**Hand-over note: cart for folding chairs and small folding tables**

I visited a group that runs event halls and a catering service. Their staff carry folding chairs between store and hall by hand, and want a hand-pushed cart that moves them and also stores them. Other halls ask for the same. We expect to sell 2,000 a year.

**What it carries**
- 12 folded chairs standing upright, 65 mm each in the row, or small folding tables of the same widths. 50 kg in all.
- Their chairs measure 340 to 460 mm across the feet. The cart must hold any width in that range snugly, set by hand without tools. Feet are up to 22 mm across.
- The load's centre of mass is about 550 mm above the feet.
- Under 50 kg nothing that carries the chairs may sag more than 4 mm. Nothing may yield at 75 kg.

**How it is used**
- Indoors on hard floors, in damp store rooms at times. It must not tip on a 5 degree cross slope, even with the narrowest chairs.
- One person pushes it, standing, with the grip 950 to 1,200 mm above the floor. It must take a level push of 150 N at the grip without yielding.
- It has to move sideways into a row of parked carts and turn on the spot.
- It must stay put during loading, held and released by foot.
- The chairs must stay on when the cart stops short.

**Size and mass**
- Through a 700 mm door, and into an alcove 1,250 mm deep.
- At most 13 kg empty, as one person lifts it into a van.
- For the van it comes down to 200 mm high or less, without tools.

**Who makes it**

A general metal fabricator with cutting, forming, machining, welding and finishing in house, and the usual suppliers of castings, mouldings, extrusions, stock sections, running gear and fasteners.

## Design

**What the chairs and the pusher ask for**

Twelve chairs at 65 mm need a row 780 mm long. The feet span 340 to 460 mm, so one side of the bay must move by 120 mm. Left and right below are as seen from the front, the end away from the handle.

- Carrying: 50 kg is 490 N, or 245 N on each side of the bay. At 75 kg it is 367 N a side, so a full row puts 184 N on each end of a side.
- Pushing: 150 N at a grip about 1.1 m up bends the handle's root far more than the chairs do. This case sizes the rear of the frame.
- Leaning: at a tilt of 10 degrees, more than a full row has room for, the chairs press on the handle with about 490 × 550 × tan 10° / 655 = 73 N.

**Choices that set the layout**

| Question | Option | Verdict |
|---|---|---|
| What carries the feet | Deck of 1.5 mm steel, 975 x 500 mm | 5.7 kg in place of a 1.1 kg beam takes the cart to about 15.8 kg; the limit is 13 |
| | Open frame with ledges | Chosen: the ledges carry, and their uprights keep the feet in |
| How the width is set | Pins in a row of holes | Leaves slack up to one hole step; the brief wants any width |
| | Beam clamped in one long slot at each end | 120 mm of travel needs a 130 mm slot, which overloads the rear ledge (below) |
| | The same beam, two shorter slots in line | Chosen |
| Handle | Welded on | Over a metre high in the van |
| | Plugged into sockets | Chosen: the frame alone is 170 mm high |
| Wheels | Two fixed, two swivelling | Cannot move sideways |
| | Four swivelling, two braked | Chosen |

**A bay with one loose side**

The frame is 975 x 500 mm. Chairs stand on the left rail's ledge and on the beam, a loose angle lying lengthwise. Each ledge is 27 mm wide inside its upright, enough for a 22 mm foot beside the stock angle's root radius.

The beam is a 30 x 25 x 3 mm angle held by two M6 bolts 859 mm apart. An angle also moves sideways as it sags, which leaves about 5,700 mm⁴ of stiffness. The sag is 5 × 245 × 859³ / (384 × 210,000 × 5,700) = 1.7 mm. The bending moment is 245 × 859 / 8 = 26,300 N mm, which gives about 70 MPa. S235 yields at 235.

**Why two slots and not one**

The rear bolt runs in the inner member's ledge. Outside the slot a strip 12.4 mm wide and 4 mm thick is left, with a section modulus of 33 mm³. The front strip, 22.4 mm wide and 3 mm thick, is as strong. A full, even row puts 184 N on each, but a few heavy tables bunched at the handle end can put nearly a side's whole 367 N on the rear one. A ledge 6 mm shallower would leave 17 mm³ there, and 200 N would already take it to 235 MPa. With 367 N at mid-slot, and the strip's ends taken as free to turn:

- 130 mm slot: 367 × 130 / 4 / 33 = 361 MPa. It yields.
- 80 mm slot: 367 × 80 / 4 / 33 = 222 MPa. Only 6% under yield, so it is still to be proved.

So each ledge has two 80 mm slots with a 4 mm bridge. The bolt's 6.4 mm square neck runs 70 mm in each. The outer slots give bays of 405 to 475 mm and the inner ones 321 to 391. A second pair of holes in the beam, 15 mm further from its upright, turns the inner range into 336 to 406 and closes the gap.

Wing nuts clamp the beam. About 1 N m by hand gives 1,000 / (0.2 × 6) = 830 N at each end. Each nut's axis is at least 22 mm from the walls beside it, for finger and thumb.

**A handle that pulls out**

The handle is a hoop of 30 x 1.5 mm tube with legs 404 mm apart. Its top is 1,090 mm above the floor. The upper part leans back 25 degrees, which puts the grip's axis 115 mm behind the legs. The brake pedals reach about 85 mm behind them, so the lean gives the user's feet more room. A crossbar 763 mm above the floor ties the legs and gives the chairs something to lean on.

At the socket mouth each leg sees 75 × 906 = 68,000 N mm on a section modulus of 912 mm³, or 75 MPa.

The sockets are 61 mm deep and bored to 31 mm. A coated leg measures 30.16 mm, which leaves 0.84 mm of play. Welding may take an estimated 0.2 to 0.5 mm of that. A wing screw with a cone point seats in a 4.5 mm hole in each leg and keeps it from lifting out.

**Passing the push into the frame**

Each socket stands on the rear member's ledge and touches two upright walls, the rear member's behind it and the inner member's ahead. It is welded round its foot and up both. These two members are 4 mm thick; the front one is 3 mm. The rear casters sit on the legs' axes, so the load down each leg passes straight into the caster below it.

**Pieces and how they are made**

At 2,000 a year, stock sections, laser cutting, a press brake and welding jigs suit better than dedicated dies. All eight made pieces are S235, powder-coated.

| Piece | Process | What it asks of the shape |
|---|---|---|
| Side rail, 2 | Saw stock angle 30 x 30 x 3 | Square ends, no holes; one piece serves both sides |
| Front, rear and inner members | Laser, press brake | Inside radius of one thickness; corners cleared round the rails |
| Socket, 2 | Bore, face and part off tube; drill | Bore and thread masked from powder |
| Hoop | Pierce, then four bends on a mandrel bender | One 100 mm radius; at least 150 mm straight between bends |
| Crossbar | Saw, cope on a mill | Blunt tips, vent hole |
| Beam | Laser, press brake | Long front holes take up 3 mm either way in the welded frame |

**Bought parts**

- Four 75 mm casters with M10 stems, rated 50 kg each; the two at the handle have brakes. If one lifts off an uneven floor, two on a diagonal can carry about 30 kg each.
- Weld nuts: M10 under the frame, M6 on the sockets.
- Square-neck bolts, conical spring washers, wing nuts and wing screws.
- Two elastic cords with hooks, packed loose.

**Order of assembly**

1. Weld the M10 nuts under the rear member. Add the sockets with their M6 nuts, then the inner member, the rails and the front member with its nuts. Coat the frame, then brush protective wax into the socket bores and the weld nuts' threads.
2. Weld the crossbar into the hoop. Coat the handle, and the beam by itself.
3. The buyer screws in the casters, lays in the beam with its bolts, washers and wing nuts, drops the handle in and turns the wing screws.

**Check against the brief**

| Target | Verdict |
|---|---|
| 12 chairs, 780 mm | Met: 837 mm between the sweeps of the wing nuts, enough for a full row tilted up to about 7 degrees |
| Any width 340 to 460 mm, no tools | Met: 321 to 475 mm in three overlapping settings |
| 22 mm feet | Met: 27 mm ledges |
| Sag under 4 mm | Met: beam 1.7 mm, rail about 1.5 mm |
| No yield at 75 kg | To be tested: with a side's whole load bunched at the handle end the slot strip reaches 222 MPa, and it yields at 235. That sum leaves out the 4 mm bridge between the slots, so the test must also load the beam right beside it. The bridge's own stress must be worked out before release; if bridge or strip yields, the slotted ledges must be made thicker |
| 5 degree cross slope | Met: atan((176 − 77) / 658) = 8.6 degrees, wheels swung inward, cart's own mass ignored |
| Grip 950 to 1,200 mm | Met: 1,090 mm |
| 150 N push | To be tested: the tube holds, the welds round the sockets need proof on the first frame |
| Sideways, turn on the spot | Met: four swivels |
| Damp store rooms | To be tested: the frame is coated and the fasteners are zinc-plated, but the socket bores and the weld nuts' threads are bare steel and would rust without their film of protective wax. The test must show that it lasts and that the casters and wing screws stay tight in it |
| Held by foot | To be tested |
| Chairs stay on | To be tested, with the cords |
| 700 mm door | Met: about 575 mm with the pedals swung out |
| 1,250 mm alcove | Met: 1,128 mm with the front wheels swung forward |
| 13 kg | Met: about 11.2 kg |
| 200 mm high in the van | Met: 170 mm, with the handle laid flat beside the frame |

**What I trade away**

- The beam slides only 70 mm at a time. Beyond that the user takes off the wing nuts and moves the bolts. Ledges deeper still, front and rear, would carry one long slot each, and are the change to make if widths are reset often.
- The middle setting, 336 to 406 mm, overlaps the upper one by under 1 mm, and there is no scale.
- With its screws slack the handle rocks up to 0.84 × 966 / 59.5 = 14 mm each way at the grip. Tight screws reduce this but do not remove it.
- The sockets must come out of welding parallel to about 0.3 degrees, or the legs will bind.

design.py (build123d, millimetres) builds the pieces and their assembly, and ends with product, the parts list, where each made piece names the folder of its shop programs.

FILE: design.py
"""Folding chair and table cart: an angle frame on four casters, a sliding beam and a plug-in handle."""
from math import cos, radians, sin, sqrt, tan

from build123d import *


# Two bought elastic cords with hooks are packed loose with the cart, to strap the chairs to the handle

# Frame: x runs across the cart, and the handle stands at +y; heights count from the rails' underside
LENGTH, WIDTH, HEIGHT = 975, 500, 1090
FRAME_Z = 105  # the rails' underside, above the floor
RAIL = 30  # both legs of the stock angle; its root and toe radii are not drawn
T = 3  # rails, front member and beam
REAR_T = 4  # rear and inner members, which take the handle's moment
# Sheet is bent at an inside radius of one thickness, with a relief as wide where a bend ends
ROOT_CLIP = 5  # the walls' corners clear the rails' root radius, and the weld fills the gap
SPAN = WIDTH - 2 * T  # between the rails' uprights
CLEAR_SPAN = WIDTH - 2 * RAIL  # between the rails' ledges
FRONT_TOP = 25
FRONT_LEDGE = 76  # both slotted ledges leave a strip outside the slots that takes a side's whole load
INNER_LEDGE, INNER_TOP = 42, 26
SLOT_L, SLOT_W, SLOT_X = 80, 7.2, (87, 171)  # a bridge of one thickness, so that the beam's settings overlap
FINGER_ROOM = 22  # from a wing nut's axis to the walls beside it
INNER_SLOT = REAR_T + FINGER_ROOM  # from the back of the inner member
FRONT_SLOT = 50  # from the front face

# Handle
TUBE_D, TUBE_R = 30, 100
TUBE_WALL, FOOT_CHAMFER = 1.5, 0.5
LEG_X = 202  # legs, sockets and casters
LEAN, LEAN_STRAIGHT = 25, 150
CROSSBAR_Z = 763  # above the floor
COPE_TIP = 6  # the crossbar's blunt tips end this far from the legs' axes
VENT_D = 4  # under the crossbar
SOCKET_D, SOCKET_TOP = 36, 65
SOCKET_BORE, LEAD_IN = 31, 1.5  # bored, masked from powder and waxed: 0.8 mm of play on the coated leg, of which the welds may take 0.5
SOCKET_L = SOCKET_TOP - REAR_T  # it stands on the rear member's ledge, as the leg does
SOCKET_IN = REAR_T + SOCKET_D / 2  # from the rear face
REAR_LEDGE = REAR_T + SOCKET_D + 0.5  # reaches under the inner member's heel and is stitch-welded to it
WINDOW_W = 24  # through the rear member's bend: it clears the socket's foot and drains it
LOCK_Z = 49  # wing screws
LOCK_HOLE_D = 4.5  # in each leg, the seat of its screw's cone point

# Beam
BEAM_W, BEAM_H, BEAM_CORNER = 30, 25, 2
BEAM_HOLE_IN, BEAM_END = T + FINGER_ROOM, 17  # its first holes, from the upright's outer face and from the ends
BEAM_HOLE_STEP = 15  # to the second holes, which give the widths between the frame's two slots
EAR_R = 10  # the ledge runs out round the holes
BEAM_SLOT_L = 12  # the front holes are long, for 3 mm either way in the welded frame's length
BOLT_X = 147  # as set

# Fasteners
M6, M6_PITCH, M6_CLEAR = 6, 1, 6.6
M10, M10_PITCH = 10, 1.5
WELD_NUT_AF, WELD_NUT_H, WELD_NUT_HOLE, WELD_NUT_PILOT = 17, 8, 12.5, 1.15  # DIN 929 M10, under the ledges
SOCKET_NUT_AF, SOCKET_NUT_H, SOCKET_NUT_HOLE, SOCKET_NUT_PILOT = 10, 5, 8, 0.75  # DIN 929 M6
PILOT_PLAY = 0.1  # of the weld nuts in their holes
BOLT_L, BOLT_HEAD_D, BOLT_HEAD_H, NECK_W, NECK_H = 16, 14, 3.5, 6.4, 2.7  # ISO 8678 M6
WASHER_D, WASHER_BORE, WASHER_T = 14, 6.4, 1.5  # DIN 6796 M6, keeps the wing nut tight; a shallow cone drawn flat
WING_SPAN, WING_GAP, WING_H, WING_T, WING_R = 22, 12, 11, 2.5, 2  # American form M6, light series
BOSS_D, BOSS_TOP_D, BOSS_H = 11, 9, 5
WING_TURN = 30  # as tightened
SCREW_L, SCREW_POINT = 12, 2.5  # its 90 degree cone centres the leg fore and aft and presses it to the far wall

# Casters: the floor is their z = 0, and the wheel trails toward +y
WHEEL_D, WHEEL_W, TREAD, TREAD_R, DISH, HUB_D, HUB_W = 75, 24, 6, 4, 3, 22, 32
CASTER_H, TRAIL = FRAME_Z - WELD_NUT_H, 26
CROWN_D, CROWN_Z, SKIRT = 45, 87, 8
FORK_W, FORK_T, FORK_BACK, FORK_BELOW, FORK_R = 38, 2, 39, 11, 5
CUP_D, CUP_TOP_D, CUP_STEP = 38, 24, 3
COLLAR_AF, COLLAR_H = 21, 5  # the stem's hexagon, tightened to 25 N m against the weld nut's bare face
AXLE_D, AXLE_AF, AXLE_HEAD = 8, 13, 5
CHEEK_BACK, CHEEK_H = 65, 18
PEDAL_W, PEDAL_TIP = 31, 84
STEM_L, KINGPIN_D, PLAY = 15, 12, 0.2
PEDAL_FRONT, PEDAL_SWING, LUG_L = 35, 25, 22
PIVOT_Y, PIVOT_Z, PIVOT_D = 54, 78, 5
SHOE_R, SHOE_AT = 3, 38  # meets the tread so many degrees behind its top
FRONT_CASTER_IN = 18.5
TOE = 15

# Places that follow from the sizes
LEDGE_Z = FRAME_Z + T  # the tops of the ledges round the load bay lie level
SEAT_Z = FRAME_Z + REAR_T  # the rear ledge's top: its underside lies level with the front one's, for the casters
INNER_H = INNER_TOP - T + REAR_T
LOCK_H = LOCK_Z - REAR_T  # above the feet of sockets and legs
AXLE_Z = WHEEL_D / 2
LEG_Y = LENGTH / 2 - SOCKET_IN
INNER_Y = LEG_Y - SOCKET_D / 2
BOLT_Y = (FRONT_SLOT - LENGTH / 2, INNER_Y - INNER_SLOT)
BOLT_PITCH = BOLT_Y[1] - BOLT_Y[0]
BEAM_L = BOLT_PITCH + 2 * BEAM_END
CROSSBAR_L = 2 * (LEG_X - COPE_TIP)
GRIP_STRAIGHT = 2 * (LEG_X - TUBE_R)
KNEE = TUBE_R * tan(radians(LEAN / 2))
SLOPE = KNEE + LEAN_STRAIGHT + TUBE_R
GRIP_Y, GRIP_Z = SLOPE * sin(radians(LEAN)), HEIGHT - TUBE_D / 2 - SEAT_Z  # from the legs' feet
KNEE_Z = GRIP_Z - SLOPE * cos(radians(LEAN))
LEG_STRAIGHT = KNEE_Z - KNEE
SOCKET_NUT_X = LEG_X - SOCKET_D / 2
SCREW_X = LEG_X - TUBE_D / 2 + SCREW_POINT - (M6 - LOCK_HOLE_D) / 2 - SCREW_L
BEAM_TRAVEL = SLOT_L - SLOT_W + 2 * sqrt((SLOT_W / 2) ** 2 - (NECK_W / 2) ** 2) - NECK_W  # in one slot
BEAM_RANGE = [SLOT_X[1] - BOLT_X + side * BEAM_TRAVEL / 2 for side in (-1, 1)]

# Cuts in the ledges, each in its member's own x and y; the two members at the rear stand turned about
FRONT_HOLES = [(side * LEG_X, FRONT_CASTER_IN) for side in (-1, 1)]
REAR_HOLES = [(side * LEG_X, SOCKET_IN) for side in (-1, 1)]
REAR_WINDOWS = [-LEG_X, LEG_X]
FRONT_SLOTS = [(x, FRONT_SLOT) for x in SLOT_X]
INNER_SLOTS = [(-x, INNER_SLOT) for x in SLOT_X]
BEAM_FRONT_HOLES, BEAM_REAR_HOLES = [[(side * BOLT_PITCH / 2, BEAM_HOLE_IN + step) for step in (0, BEAM_HOLE_STEP)] for side in (-1, 1)]

ON_BASE = (Align.CENTER, Align.CENTER, Align.MIN)
UNDER = (Align.CENTER, Align.CENTER, Align.MAX)


def make_side_rail():
    with BuildPart() as rail:
        with BuildSketch(Plane.XZ):
            Polygon((0, 0), (RAIL, 0), (RAIL, T), (T, T), (T, RAIL), (0, RAIL), align=None)
        extrude(amount=LENGTH / 2, both=True)
    return rail.part


def bent_section(t, length, ledge, height, top=0):
    """Sheet bent along x: a ledge toward +y, a wall and, for a channel, a top."""
    with BuildPart() as section:
        with BuildSketch(Plane.YZ) as profile:
            wall_end = [(t, height - t), (top, height - t), (top, height)] if top else [(t, height)]
            Polygon((0, 0), (ledge, 0), (ledge, t), (t, t), *wall_end, (0, height), align=None)
            bends = 2 if top else 1
            fillet(profile.vertices().group_by(Axis.X)[1].sort_by(Axis.Y)[:bends], t)
            fillet(profile.vertices().group_by(Axis.X)[0].sort_by(Axis.Y)[:bends], 2 * t)
        extrude(amount=length / 2, both=True)
    return section.part


def cross_member(t, ledge, height, top=0, holes=(), slots=(), windows=(), foot=T):
    """Its ledge lies between the rails' ledges, and the ends of its wall stand on them, `foot` above its underside."""
    heel, tab = 2 * t, RAIL - T - t
    with BuildPart() as member:
        add(bent_section(t, SPAN, ledge, height, top))
        with GridLocations(WIDTH, 0, 2, 1):
            Box(2 * RAIL, 2 * ledge, heel, align=ON_BASE, mode=Mode.SUBTRACT)
        with BuildSketch(Plane.XZ):
            with Locations((0, (heel + foot) / 2)), GridLocations(SPAN - tab, 0, 2, 1):
                Rectangle(tab, heel - foot)
        extrude(amount=-t)
        with BuildSketch(Plane.XZ):
            with Locations((0, heel)), GridLocations(CLEAR_SPAN + t, 0, 2, 1):
                Circle(t / 2)
            with Locations((0, foot)), GridLocations(SPAN, 0, 2, 1):
                RegularPolygon(ROOT_CLIP, 4)
        extrude(amount=-t, mode=Mode.SUBTRACT)
        for x in windows:
            with Locations((x, heel / 2)):
                Box(WINDOW_W, heel, heel, align=ON_BASE, mode=Mode.SUBTRACT)
        with BuildSketch():
            for place in holes:
                with Locations(place):
                    Circle(WELD_NUT_HOLE / 2)
            for place in slots:
                with Locations(place):
                    SlotOverall(SLOT_L, SLOT_W)
        extrude(amount=t, mode=Mode.SUBTRACT)
    return member.part


def make_front_member():
    return cross_member(T, FRONT_LEDGE, RAIL, FRONT_TOP, FRONT_HOLES, FRONT_SLOTS)


def make_rear_member():
    return cross_member(REAR_T, REAR_LEDGE, RAIL, holes=REAR_HOLES, windows=REAR_WINDOWS)


def make_inner_member():
    return cross_member(REAR_T, INNER_LEDGE, INNER_H, slots=INNER_SLOTS, foot=REAR_T)


def make_beam():
    with BuildPart() as beam:
        add(bent_section(T, BEAM_L, BEAM_W, BEAM_H))
        with BuildSketch():
            with Locations((0, BEAM_HOLE_IN + BEAM_HOLE_STEP / 2)), GridLocations(BOLT_PITCH, 0, 2, 1):
                SlotCenterToCenter(BEAM_HOLE_STEP, 2 * EAR_R, rotation=90)
        extrude(amount=T)
        corners = beam.edges().filter_by(Axis.Z).filter_by_position(Axis.Y, BEAM_W - T, BEAM_W + T)
        fillet(corners + beam.edges().filter_by(Axis.Y).group_by(Axis.Z)[-1], BEAM_CORNER)
        with BuildSketch():
            with Locations(BEAM_FRONT_HOLES):
                SlotOverall(BEAM_SLOT_L, M6_CLEAR)
            with Locations(BEAM_REAR_HOLES):
                Circle(M6_CLEAR / 2)
        extrude(amount=T, mode=Mode.SUBTRACT)
    return beam.part


def make_socket():
    with BuildPart() as socket:
        with BuildSketch():
            Circle(SOCKET_D / 2)
            Circle(SOCKET_BORE / 2, mode=Mode.SUBTRACT)
        extrude(amount=SOCKET_L)
        chamfer(socket.faces().sort_by(Axis.Z)[-1].inner_wires()[0].edges(), LEAD_IN)
        with BuildSketch(Plane.YZ), Locations((0, LOCK_H)):
            Circle(SOCKET_NUT_HOLE / 2)  # takes its weld nut's pilot
        extrude(amount=SOCKET_D, mode=Mode.SUBTRACT)
    return socket.part


def make_hoop():
    up_slope = Vector(0, sin(radians(LEAN)), cos(radians(LEAN)))
    knee, grip = Vector(LEG_X, 0, KNEE_Z), Vector(0, GRIP_Y, GRIP_Z)
    with BuildPart() as hoop:
        with BuildLine():
            leg = Line((LEG_X, 0, 0), (LEG_X, 0, LEG_STRAIGHT))
            lean = TangentArc(leg @ 1, knee + up_slope * KNEE, tangent=leg % 1)
            slope = Line(lean @ 1, lean @ 1 + up_slope * LEAN_STRAIGHT)
            corner = TangentArc(slope @ 1, grip + (GRIP_STRAIGHT / 2, 0, 0), tangent=up_slope)
            Line(corner @ 1, grip)
        with BuildSketch(), Locations((LEG_X, 0)):
            Circle(TUBE_D / 2)
            Circle(TUBE_D / 2 - TUBE_WALL, mode=Mode.SUBTRACT)
        sweep()
        chamfer(hoop.faces().sort_by(Axis.Z)[0].outer_wire().edges(), FOOT_CHAMFER)
        mirror(about=Plane.YZ)
        with BuildSketch(Plane.YZ), Locations((0, LOCK_H)):
            Circle(LOCK_HOLE_D / 2)
        extrude(amount=LEG_X, both=True, mode=Mode.SUBTRACT)
    return hoop.part


def make_crossbar():
    with BuildPart() as bar:
        with BuildSketch(Plane.YZ):
            Circle(TUBE_D / 2)
            Circle(TUBE_D / 2 - TUBE_WALL, mode=Mode.SUBTRACT)
        extrude(amount=CROSSBAR_L / 2, both=True)
        with GridLocations(2 * LEG_X, 0, 2, 1):
            Hole(TUBE_D / 2)  # copes
        Cylinder(VENT_D / 2, TUBE_D, align=UNDER, mode=Mode.SUBTRACT)
    return bar.part


def make_weld_nut(d=M10, af=WELD_NUT_AF, height=WELD_NUT_H, hole=WELD_NUT_HOLE, pilot=WELD_NUT_PILOT):
    with BuildPart() as nut:
        with BuildSketch():
            RegularPolygon(af / 2, 6, major_radius=False)
        extrude(amount=height)
        Cylinder((hole - PILOT_PLAY) / 2, pilot, align=UNDER)
        Hole(d / 2)
    return nut.part


def make_socket_nut():
    return make_weld_nut(M6, SOCKET_NUT_AF, SOCKET_NUT_H, SOCKET_NUT_HOLE, SOCKET_NUT_PILOT)


def make_beam_bolt():
    """Its square neck runs in the slot and keeps it from turning."""
    with BuildPart() as bolt:
        Cylinder(BOLT_HEAD_D / 2, BOLT_HEAD_H, align=ON_BASE)
        fillet(bolt.edges().sort_by(Axis.Z)[-1], BOLT_HEAD_H - 0.5)
        Box(NECK_W, NECK_W, NECK_H, align=UNDER)
        Cylinder(M6 / 2, BOLT_L, align=UNDER)
    return bolt.part


def make_washer():
    with BuildPart() as washer:
        Cylinder(WASHER_D / 2, WASHER_T, align=ON_BASE)
        Hole(WASHER_BORE / 2)
    return washer.part


def wing_head():
    with BuildPart() as head:
        with BuildSketch(Plane.XZ) as wings:
            Polygon((M6 / 2, 0), (WING_SPAN / 2, BOSS_H), (WING_SPAN / 2, WING_H), (WING_GAP / 2, WING_H),
                    (M6_CLEAR / 2, BOSS_H), align=None)
            fillet(wings.vertices().group_by(Axis.Y)[-1], WING_R)
            mirror(about=Plane.YZ)
        extrude(amount=WING_T / 2, both=True)
        Cone(BOSS_D / 2, BOSS_TOP_D / 2, BOSS_H, align=ON_BASE)
    return head.part


def make_wing_nut():
    with BuildPart() as nut:
        add(wing_head())
        Hole(M6 / 2)
    return nut.part


def make_wing_screw():
    with BuildPart() as screw:
        add(wing_head())
        Cylinder(M6 / 2, SCREW_L, align=UNDER)
        chamfer(screw.edges().sort_by(Axis.Z)[0], SCREW_POINT)
    return screw.part


def make_caster_stem():
    """M10 stem with its hexagon and the two race cups that hold the fork's crown between them."""
    under, rim, dome = CROWN_Z - FORK_T - PLAY, CROWN_Z + FORK_T, CUP_D / 2 - CUP_STEP
    with BuildPart() as stem:
        with BuildSketch(Plane.XZ) as half:
            Polygon((0, under - CUP_STEP), (CUP_TOP_D / 2, under - CUP_STEP), (dome, under), (KINGPIN_D / 2, under),
                    (KINGPIN_D / 2, CROWN_Z), (CUP_D / 2, CROWN_Z), (CUP_D / 2, rim), (dome, rim),
                    (dome, CASTER_H - COLLAR_H), (M10 / 2, CASTER_H - COLLAR_H),
                    (M10 / 2, CASTER_H + STEM_L), (0, CASTER_H + STEM_L), align=None)
            fillet(half.vertices().group_by(Axis.Y)[-2].sort_by(Axis.X)[-1], FORK_T)
        revolve(axis=Axis.Z)
        with BuildSketch(Plane.XY.offset(CASTER_H)):
            RegularPolygon(COLLAR_AF / 2, 6, major_radius=False)
        extrude(amount=-COLLAR_H)
    return stem.part


def make_caster_fork(back=FORK_BACK):
    """Pressed fork with its axle bolt and nut; cheeks reach on to `back`."""
    foot = AXLE_Z - FORK_BELOW
    with BuildPart() as fork:
        with BuildSketch(Plane.XY.offset(foot)):
            Circle(CROWN_D / 2)
            Rectangle(FORK_W, back, align=(Align.CENTER, Align.MIN))
        extrude(amount=CROWN_Z - foot)
        fillet(fork.edges().group_by(Axis.Z)[-1].sort_by(Axis.Y)[:-1], FORK_T)
        with BuildSketch(Plane.XY.offset(foot)):
            Circle(CROWN_D / 2 - FORK_T)
            Rectangle(FORK_W - 2 * FORK_T, back, align=(Align.CENTER, Align.MIN))
        extrude(amount=CROWN_Z - FORK_T - foot, mode=Mode.SUBTRACT)
        with BuildSketch(Plane.YZ) as side:
            Polygon((TRAIL / 2, foot), (FORK_BACK, foot), (FORK_BACK, CROWN_Z - CHEEK_H), (CHEEK_BACK, CROWN_Z - CHEEK_H),
                    (CHEEK_BACK, CROWN_Z), (-CROWN_D / 2, CROWN_Z), (-CROWN_D / 2, CROWN_Z - SKIRT), align=None)
            fillet(side.vertices().group_by(Axis.Y)[0] + side.vertices().group_by(Axis.X)[-1], FORK_R)
        extrude(amount=CROWN_D, both=True, mode=Mode.INTERSECT)
        Hole(KINGPIN_D / 2 + PLAY)
        with BuildSketch(Plane.YZ), Locations((TRAIL, AXLE_Z)):
            Circle(AXLE_D / 2)
        extrude(amount=FORK_W / 2 + AXLE_HEAD + 1, both=True)
        with BuildSketch(Plane.YZ.offset(FORK_W / 2), Plane.YZ.offset(-FORK_W / 2 - AXLE_HEAD)), Locations((TRAIL, AXLE_Z)):
            RegularPolygon(AXLE_AF / 2, 6, major_radius=False)
        extrude(amount=AXLE_HEAD)
    return fork.part


def make_brake_fork():
    with BuildPart() as fork:
        add(make_caster_fork(CHEEK_BACK))
        with Locations((0, FORK_BACK, CROWN_Z)):
            Box(FORK_W - 2 * FORK_T, CHEEK_BACK, CHEEK_H, align=(Align.CENTER, Align.MIN, Align.MAX), mode=Mode.SUBTRACT)
        with BuildSketch(Plane.YZ), Locations((PIVOT_Y, PIVOT_Z)):
            Circle(PIVOT_D / 2)
        extrude(amount=FORK_W / 2, both=True)
    return fork.part


def make_brake_pedal():
    """Its tail rests on the crown; trodden down, its shoe meets the tread."""
    pivot = Vector(PIVOT_Y, PIVOT_Z)
    pressed = Vector(TRAIL, AXLE_Z) + Vector(0, AXLE_Z + SHOE_R).rotate(Axis.Z, -SHOE_AT)
    shoe = pivot + (pressed - pivot).rotate(Axis.Z, PEDAL_SWING)
    with BuildPart() as pedal:
        with BuildSketch(Plane.YZ):
            with Locations((PEDAL_FRONT, CROWN_Z)):
                Rectangle(PEDAL_TIP - PEDAL_FRONT, FORK_T, align=Align.MIN)
            Polygon((PIVOT_Y - LUG_L / 2, CROWN_Z), (shoe.X - SHOE_R, shoe.Y), (shoe.X + SHOE_R, shoe.Y),
                    (PIVOT_Y + LUG_L / 2, CROWN_Z), align=None)
            with Locations(shoe):
                Circle(SHOE_R)
            with Locations(pivot):
                Circle(PIVOT_D / 2 + PLAY, mode=Mode.SUBTRACT)
        extrude(amount=PEDAL_W / 2, both=True)
        with Locations((0, PIVOT_Y, CROWN_Z)):
            Box(PEDAL_W - 2 * FORK_T, PEDAL_TIP, CROWN_Z - shoe.Y - SHOE_R, align=UNDER, mode=Mode.SUBTRACT)
        fillet(pedal.edges().filter_by(Axis.Z).group_by(Axis.Y)[-1], FORK_R)
    return pedal.part


def make_caster_wheel():
    rim, dish = WHEEL_D / 2 - TREAD, WHEEL_W / 2 - DISH
    with BuildPart() as wheel:
        with BuildSketch() as half:
            Polygon((0, AXLE_D / 2 + PLAY), (HUB_W / 2, AXLE_D / 2 + PLAY), (HUB_W / 2, HUB_D / 2), (dish, HUB_D / 2),
                    (dish, rim - DISH), (WHEEL_W / 2, rim), (WHEEL_W / 2, WHEEL_D / 2), (0, WHEEL_D / 2), align=None)
            fillet(half.vertices().group_by(Axis.Y)[-1].sort_by(Axis.X)[-1], TREAD_R)
            mirror(about=Plane.YZ)
        revolve(axis=Axis.X)
    return wheel.part


if __name__ == "__main__":
    rail, socket, screw = make_side_rail(), make_socket(), make_wing_screw()
    stem, wheel, pedal = make_caster_stem(), make_caster_wheel(), make_brake_pedal()
    fork, brake_fork = make_caster_fork(), make_brake_fork()
    weld_nut, socket_nut = make_weld_nut(), make_socket_nut()
    bolt, washer, wing_nut = make_beam_bolt(), make_washer(), make_wing_nut()
    about = Rot(0, 0, 180)
    corners = [Pos(side * LEG_X, y) for y in (FRONT_CASTER_IN - LENGTH / 2, LEG_Y) for side in (-1, 1)]
    casters = [corner * Rot(0, 0, toe) for corner, toe in zip(corners, (TOE, -TOE) * 2)]
    axle = Pos(0, TRAIL, AXLE_Z)

    assembly = Compound(children=[
        Pos(-WIDTH / 2, 0, FRAME_Z) * rail,  # Side rail-1
        Pos(WIDTH / 2, 0, FRAME_Z) * about * rail,  # Side rail-2
        Pos(0, -LENGTH / 2, FRAME_Z) * make_front_member(),  # Front member-1
        Pos(0, LENGTH / 2, FRAME_Z) * about * make_rear_member(),  # Rear member-1
        Pos(0, INNER_Y, LEDGE_Z - REAR_T) * about * make_inner_member(),  # Inner member-1
        Pos(-LEG_X, LEG_Y, SEAT_Z) * socket,  # Socket-1
        Pos(LEG_X, LEG_Y, SEAT_Z) * about * socket,  # Socket-2
        *[Pos(side * SOCKET_NUT_X, LEG_Y, FRAME_Z + LOCK_Z) * Rot(0, -side * 90, 0) * socket_nut for side in (-1, 1)],  # Socket nut
        *[corner * Pos(0, 0, FRAME_Z) * Rot(180, 0, 0) * weld_nut for corner in corners],  # Weld nut
        Pos(0, LEG_Y, SEAT_Z) * make_hoop(),  # Hoop-1
        Pos(0, LEG_Y, CROSSBAR_Z) * make_crossbar(),  # Crossbar-1
        Pos(-SCREW_X, LEG_Y, FRAME_Z + LOCK_Z) * Rot(0, 90, 0) * screw,  # Wing screw-1
        Pos(SCREW_X, LEG_Y, FRAME_Z + LOCK_Z) * Rot(0, -90, 90) * screw,  # Wing screw-2
        Pos(BOLT_X + BEAM_HOLE_IN, sum(BOLT_Y) / 2, LEDGE_Z) * Rot(0, 0, 90) * make_beam(),  # Beam-1
        *[Pos(BOLT_X, y, LEDGE_Z - t) * Rot(180, 0, 0) * bolt for y, t in zip(BOLT_Y, (T, REAR_T))],  # Beam bolt
        *[Pos(BOLT_X, y, LEDGE_Z + T) * washer for y in BOLT_Y],  # Washer
        *[Pos(BOLT_X, y, LEDGE_Z + T + WASHER_T) * Rot(0, 0, WING_TURN) * wing_nut for y in BOLT_Y],  # Wing nut
        *[place * stem for place in casters[:2]],  # Caster stem
        *[place * fork for place in casters[:2]],  # Caster fork
        *[place * axle * wheel for place in casters[:2]],  # Caster wheel
        *[place * stem for place in casters[2:]],  # Brake stem
        *[place * brake_fork for place in casters[2:]],  # Brake fork
        *[place * axle * wheel for place in casters[2:]],  # Brake wheel
        *[place * pedal for place in casters[2:]],  # Brake pedal
    ])

    UP, DOWN = [0, 0, 1], [0, 0, -1]
    PAINTED = {"material": "mild steel S235", "finish": "light grey paint"}
    PLATED = {"material": "cold-heading steel C10C", "finish": "zinc steel"}
    PRESSED = {"material": "steel DC01", "finish": "zinc steel"}
    WELDED_ON = {**PAINTED, "material": "cold-heading steel C10C"}  # bought bare, coated with the frame
    PLAIN = {"bought": "swivel castor 75 mm, hexagon stem M10 x 15 with locking patch, 50 kg", **PRESSED}
    BRAKED = {"bought": "swivel castor with brake 75 mm, hexagon stem M10 x 15 with locking patch, 50 kg", **PRESSED}
    WHEEL = {"material": "PP", "finish": "grey plastic", "grams": 85}  # its soft tread and core are drawn as one

    def thread(male, d, pitch, z0, z1):
        return {"threads": [{"male": male, "d": d, "pitch": pitch, "from": [0, 0, z0], "to": [0, 0, z1]}]}

    STEM_THREAD = thread(True, M10, M10_PITCH, CASTER_H, CASTER_H + STEM_L)
    NAMES = ["front left", "front right", "rear left", "rear right"]
    bodies, joints, stops, wheels, caster_steps = {}, [], [], [], []
    NUT_OUT, SCREW_OUT = 9 * 360, 10 * 360  # until they leave their threads
    SCREW_CLEAR = 3 * 360  # until the point has left the socket's bore
    for n, end, y in zip((1, 2), ("front", "rear"), BOLT_Y):
        # A bolt drops as far as its nut is slackened, and out once the nut is off; its range is the first turn
        bodies |= {f"{end} bolt": [f"Beam bolt-{n}"], f"{end} nut": [f"Wing nut-{n}"]}
        joints += [{"name": f"{end} bolt", "type": "slide", "on": "beam", "moves": f"{end} bolt", "at": [BOLT_X, y, LEDGE_Z],
                    "axis": DOWN, "range": [0, M6_PITCH], "after": {f"{end} nut": 360}, "holds_by": [f"Wing nut-{n}", f"Washer-{n}"]},
                   {"name": f"{end} nut", "type": "screw", "on": f"{end} bolt", "moves": f"{end} nut", "at": [BOLT_X, y, LEDGE_Z],
                    "axis": UP, "pitch": M6_PITCH, "range": [0, NUT_OUT], "comes_out": True}]
    for n, name, side in ((1, "left screw", -1), (2, "right screw", 1)):
        bodies[name] = [f"Wing screw-{n}"]
        joints.append({"name": name, "type": "screw", "on": "frame", "moves": name, "at": [side * SOCKET_NUT_X, LEG_Y, FRAME_Z + LOCK_Z],
                       "axis": [-side, 0, 0], "pitch": M6_PITCH, "range": [0, SCREW_OUT], "comes_out": True})
    for i, (name, place) in enumerate(zip(NAMES, casters)):
        kind, n = "Caster" if i < 2 else "Brake", i % 2 + 1
        across = place.x_axis.direction
        unit = [f"{kind} {part}-{n}" for part in ("stem", "fork", "wheel")]
        bodies |= {f"{name} fork": [unit[1]], f"{name} wheel": [unit[2]]}
        wheels.append([f"{name} wheel", unit[2]])
        joints += [{"name": f"{name} swivel", "type": "hinge", "on": "frame", "moves": f"{name} fork",
                    "at": (place * Pos(0, 0, CROWN_Z)).position, "axis": UP},
                   {"name": f"{name} wheel", "type": "hinge", "on": f"{name} fork", "moves": f"{name} wheel",
                    "at": (place * axle).position, "axis": across}]
        if kind == "Brake":
            unit.append(f"Brake pedal-{n}")
            bodies[f"{name} pedal"] = [unit[3]]
            joints.append({"name": f"{name} brake", "type": "hinge", "on": f"{name} fork", "moves": f"{name} pedal",
                           "at": (place * Pos(0, PIVOT_Y, PIVOT_Z)).position, "axis": -across,
                           "range": [0, PEDAL_SWING], "holds_by": [unit[3], unit[1]]})
            stops += [{"joint": f"{name} brake", "at": 0, "between": [unit[3], unit[1]]},
                      {"joint": f"{name} brake", "at": PEDAL_SWING, "between": [unit[3], unit[2]]}]
        caster_steps.append({"put": unit, "from": DOWN, "travel": 30})

    def brakes(degrees):
        return {"rear left brake": degrees, "rear right brake": degrees}

    def slackened(turns):
        return {"front nut": 360 * turns, "rear nut": 360 * turns, "front bolt": M6_PITCH * turns, "rear bolt": M6_PITCH * turns}

    product = {
        "name": "Folding chair and table cart",
        "yearly": 2000,
        "pieces": {
            "Side rail": {"folder": "side_rail", **PAINTED},
            "Front member": {"folder": "front_member", **PAINTED},
            "Rear member": {"folder": "rear_member", **PAINTED},
            "Inner member": {"folder": "inner_member", **PAINTED},
            "Socket": {"folder": "socket", **PAINTED},
            "Hoop": {"folder": "hoop", **PAINTED},
            "Crossbar": {"folder": "crossbar", **PAINTED},
            "Beam": {"folder": "beam", **PAINTED},
            "Weld nut": {"bought": "DIN929 M10 weld nut, unplated", **WELDED_ON, **thread(False, M10, M10_PITCH, 0, WELD_NUT_H)},
            "Socket nut": {"bought": "DIN929 M6 weld nut, unplated", **WELDED_ON, **thread(False, M6, M6_PITCH, 0, SOCKET_NUT_H)},
            "Washer": {"bought": "DIN6796 M6 conical spring washer", "material": "spring steel", "finish": "zinc steel"},
            "Beam bolt": {"bought": "ISO8678 M6x16 square neck bolt", **PLATED, **thread(True, M6, M6_PITCH, -NECK_H, -BOLT_L)},
            "Wing nut": {"bought": "wing nut M6, American form, light series", **PLATED, **thread(False, M6, M6_PITCH, 0, BOSS_H)},
            "Wing screw": {"bought": "wing screw M6x12 with cone point, American form, light series", **PLATED, **thread(True, M6, M6_PITCH, 0, -SCREW_L)},
            # Each castor is one unit, drawn as the parts that move, without balls, axle sleeve and brake leaf
            "Caster stem": {**PLAIN, "grams": 60, **STEM_THREAD},
            "Caster fork": PLAIN,
            "Caster wheel": {**PLAIN, **WHEEL},
            "Brake stem": {**BRAKED, "grams": 60, **STEM_THREAD},
            "Brake fork": BRAKED,
            "Brake wheel": {**BRAKED, **WHEEL},
            "Brake pedal": BRAKED,
        },
        "bodies": {"frame": ["Side rail-1"], "beam": ["Beam-1", "Washer-1", "Washer-2"],
                   "handle": ["Hoop-1", "Crossbar-1"], **bodies},
        "joins": [  # MIG welds, the ledges' from below; beads, and the outer corners dressed by hand, are not drawn
            *[[f"{end} member-1", f"Side rail-{n}", "weld"] for end in ("Front", "Rear", "Inner") for n in (1, 2)],
            # A jig pin through each caster hole holds its socket, which is welded round its foot and up both walls
            *[[f"Socket-{n}", f"{end} member-1", "weld"] for end in ("Rear", "Inner") for n in (1, 2)],
            *[[f"Weld nut-{n}", f"{end} member-1", "weld"] for n, end in enumerate(("Front", "Front", "Rear", "Rear"), 1)],
            *[[f"Socket nut-{n}", f"Socket-{n}", "weld"] for n in (1, 2)],
            ["Rear member-1", "Inner member-1", "weld"], ["Crossbar-1", "Hoop-1", "weld"],
        ],
        "joints": [
            # Both wing nuts clamp the beam. The outer slots give bays of 405 to 475 mm, the inner ones 321 to 391,
            # or 336 to 406 with the bolts in the beam's second holes; this is one slide in the outer slots
            {"name": "width", "type": "slide", "on": "frame", "moves": "beam", "at": [BOLT_X, 0, LEDGE_Z], "axis": [1, 0, 0],
             "range": BEAM_RANGE, "after": slackened(1), "holds_by": ["Beam bolt-2", "Inner member-1"]},
            {"name": "handle", "type": "slide", "on": "frame", "moves": "handle", "at": [-LEG_X, LEG_Y, FRAME_Z + LOCK_Z], "axis": UP,
             "range": [0, SOCKET_TOP], "comes_out": True, "after": {"left screw": SCREW_CLEAR, "right screw": SCREW_CLEAR},
             "holds_by": "hand"},  # let go, it drops to its seat, where the wing screws lock it
            *joints,
        ],
        "stops": [*[{"joint": "width", "at": end, "between": ["Beam bolt-2", "Inner member-1"]} for end in BEAM_RANGE],
                  {"joint": "handle", "at": 0, "between": ["Hoop-1", "Rear member-1"]}, *stops],
        "rolls": {"along": [0, -1, 0], "wheels": wheels},
        "order": [
            {"put": ["Rear member-1"]},
            {"put": ["Weld nut-3", "Weld nut-4"], "from": DOWN, "travel": 10},
            *[step for n, side in ((1, -1), (2, 1)) for step in (
                {"group": f"socket {n}", "steps": [{"put": [f"Socket-{n}"]}, {"put": [f"Socket nut-{n}"], "from": [-side, 0, 0], "travel": 10}]},
                {"put": [f"@socket {n}"], "from": UP, "travel": 40})],
            {"put": ["Inner member-1"], "from": [0, -1, 0], "travel": 40},
            {"put": ["Side rail-1", "Side rail-2"], "from": DOWN, "travel": 40},
            {"group": "front", "steps": [{"put": ["Front member-1"]},
                                         {"put": ["Weld nut-1", "Weld nut-2"], "from": DOWN, "travel": 10}]},
            {"put": ["@front"], "from": UP, "travel": 40},
            {"group": "handle", "steps": [{"put": ["Hoop-1"]}, {"put": ["Crossbar-1"], "from": DOWN, "travel": 700}]},
            *caster_steps,  # from here on the buyer works, on the coated frame, handle and beam
            {"put": ["Beam-1"], "from": UP, "travel": 40},
            {"put": ["Beam bolt-1", "Beam bolt-2"], "from": DOWN, "travel": 25},
            {"put": ["Washer-1", "Washer-2"], "from": UP, "travel": 30},
            {"put": ["Wing nut-1", "Wing nut-2"], "from": UP, "travel": 30},
            {"put": ["@handle"], "from": UP, "travel": 80},
            {"put": ["Wing screw-1"], "from": [1, 0, 0], "travel": SCREW_L},
            {"put": ["Wing screw-2"], "from": [-1, 0, 0], "travel": SCREW_L},
        ],
        "show": [
            {"move": brakes(PEDAL_SWING), "seconds": 0.5},
            {"move": slackened(1), "seconds": 0.6},
            {"move": {"width": BEAM_RANGE[1]}, "seconds": 0.8},
            {"move": {"width": BEAM_RANGE[0]}, "seconds": 0.8},
            {"move": slackened(0), "seconds": 0.6},
            {"move": brakes(0), "seconds": 0.5},
            {"move": {f"{name} swivel": toe for name, toe in zip(NAMES, (-TOE, TOE) * 2)}, "seconds": 0.5},
            {"move": {"roll": 400}, "seconds": 2},
        ],
        "carries": [{"on": ["Beam-1", "Side rail-1"], "newtons": 490}],
        "spec": {"size": [1000, 535, HEIGHT], "grams": 11200,
                 "loads": [{"on": "Hoop-1", "newtons": 150, "way": [0, -1, 0], "at": [0, LEG_Y + GRIP_Y, SEAT_Z + GRIP_Z]}]},
    }
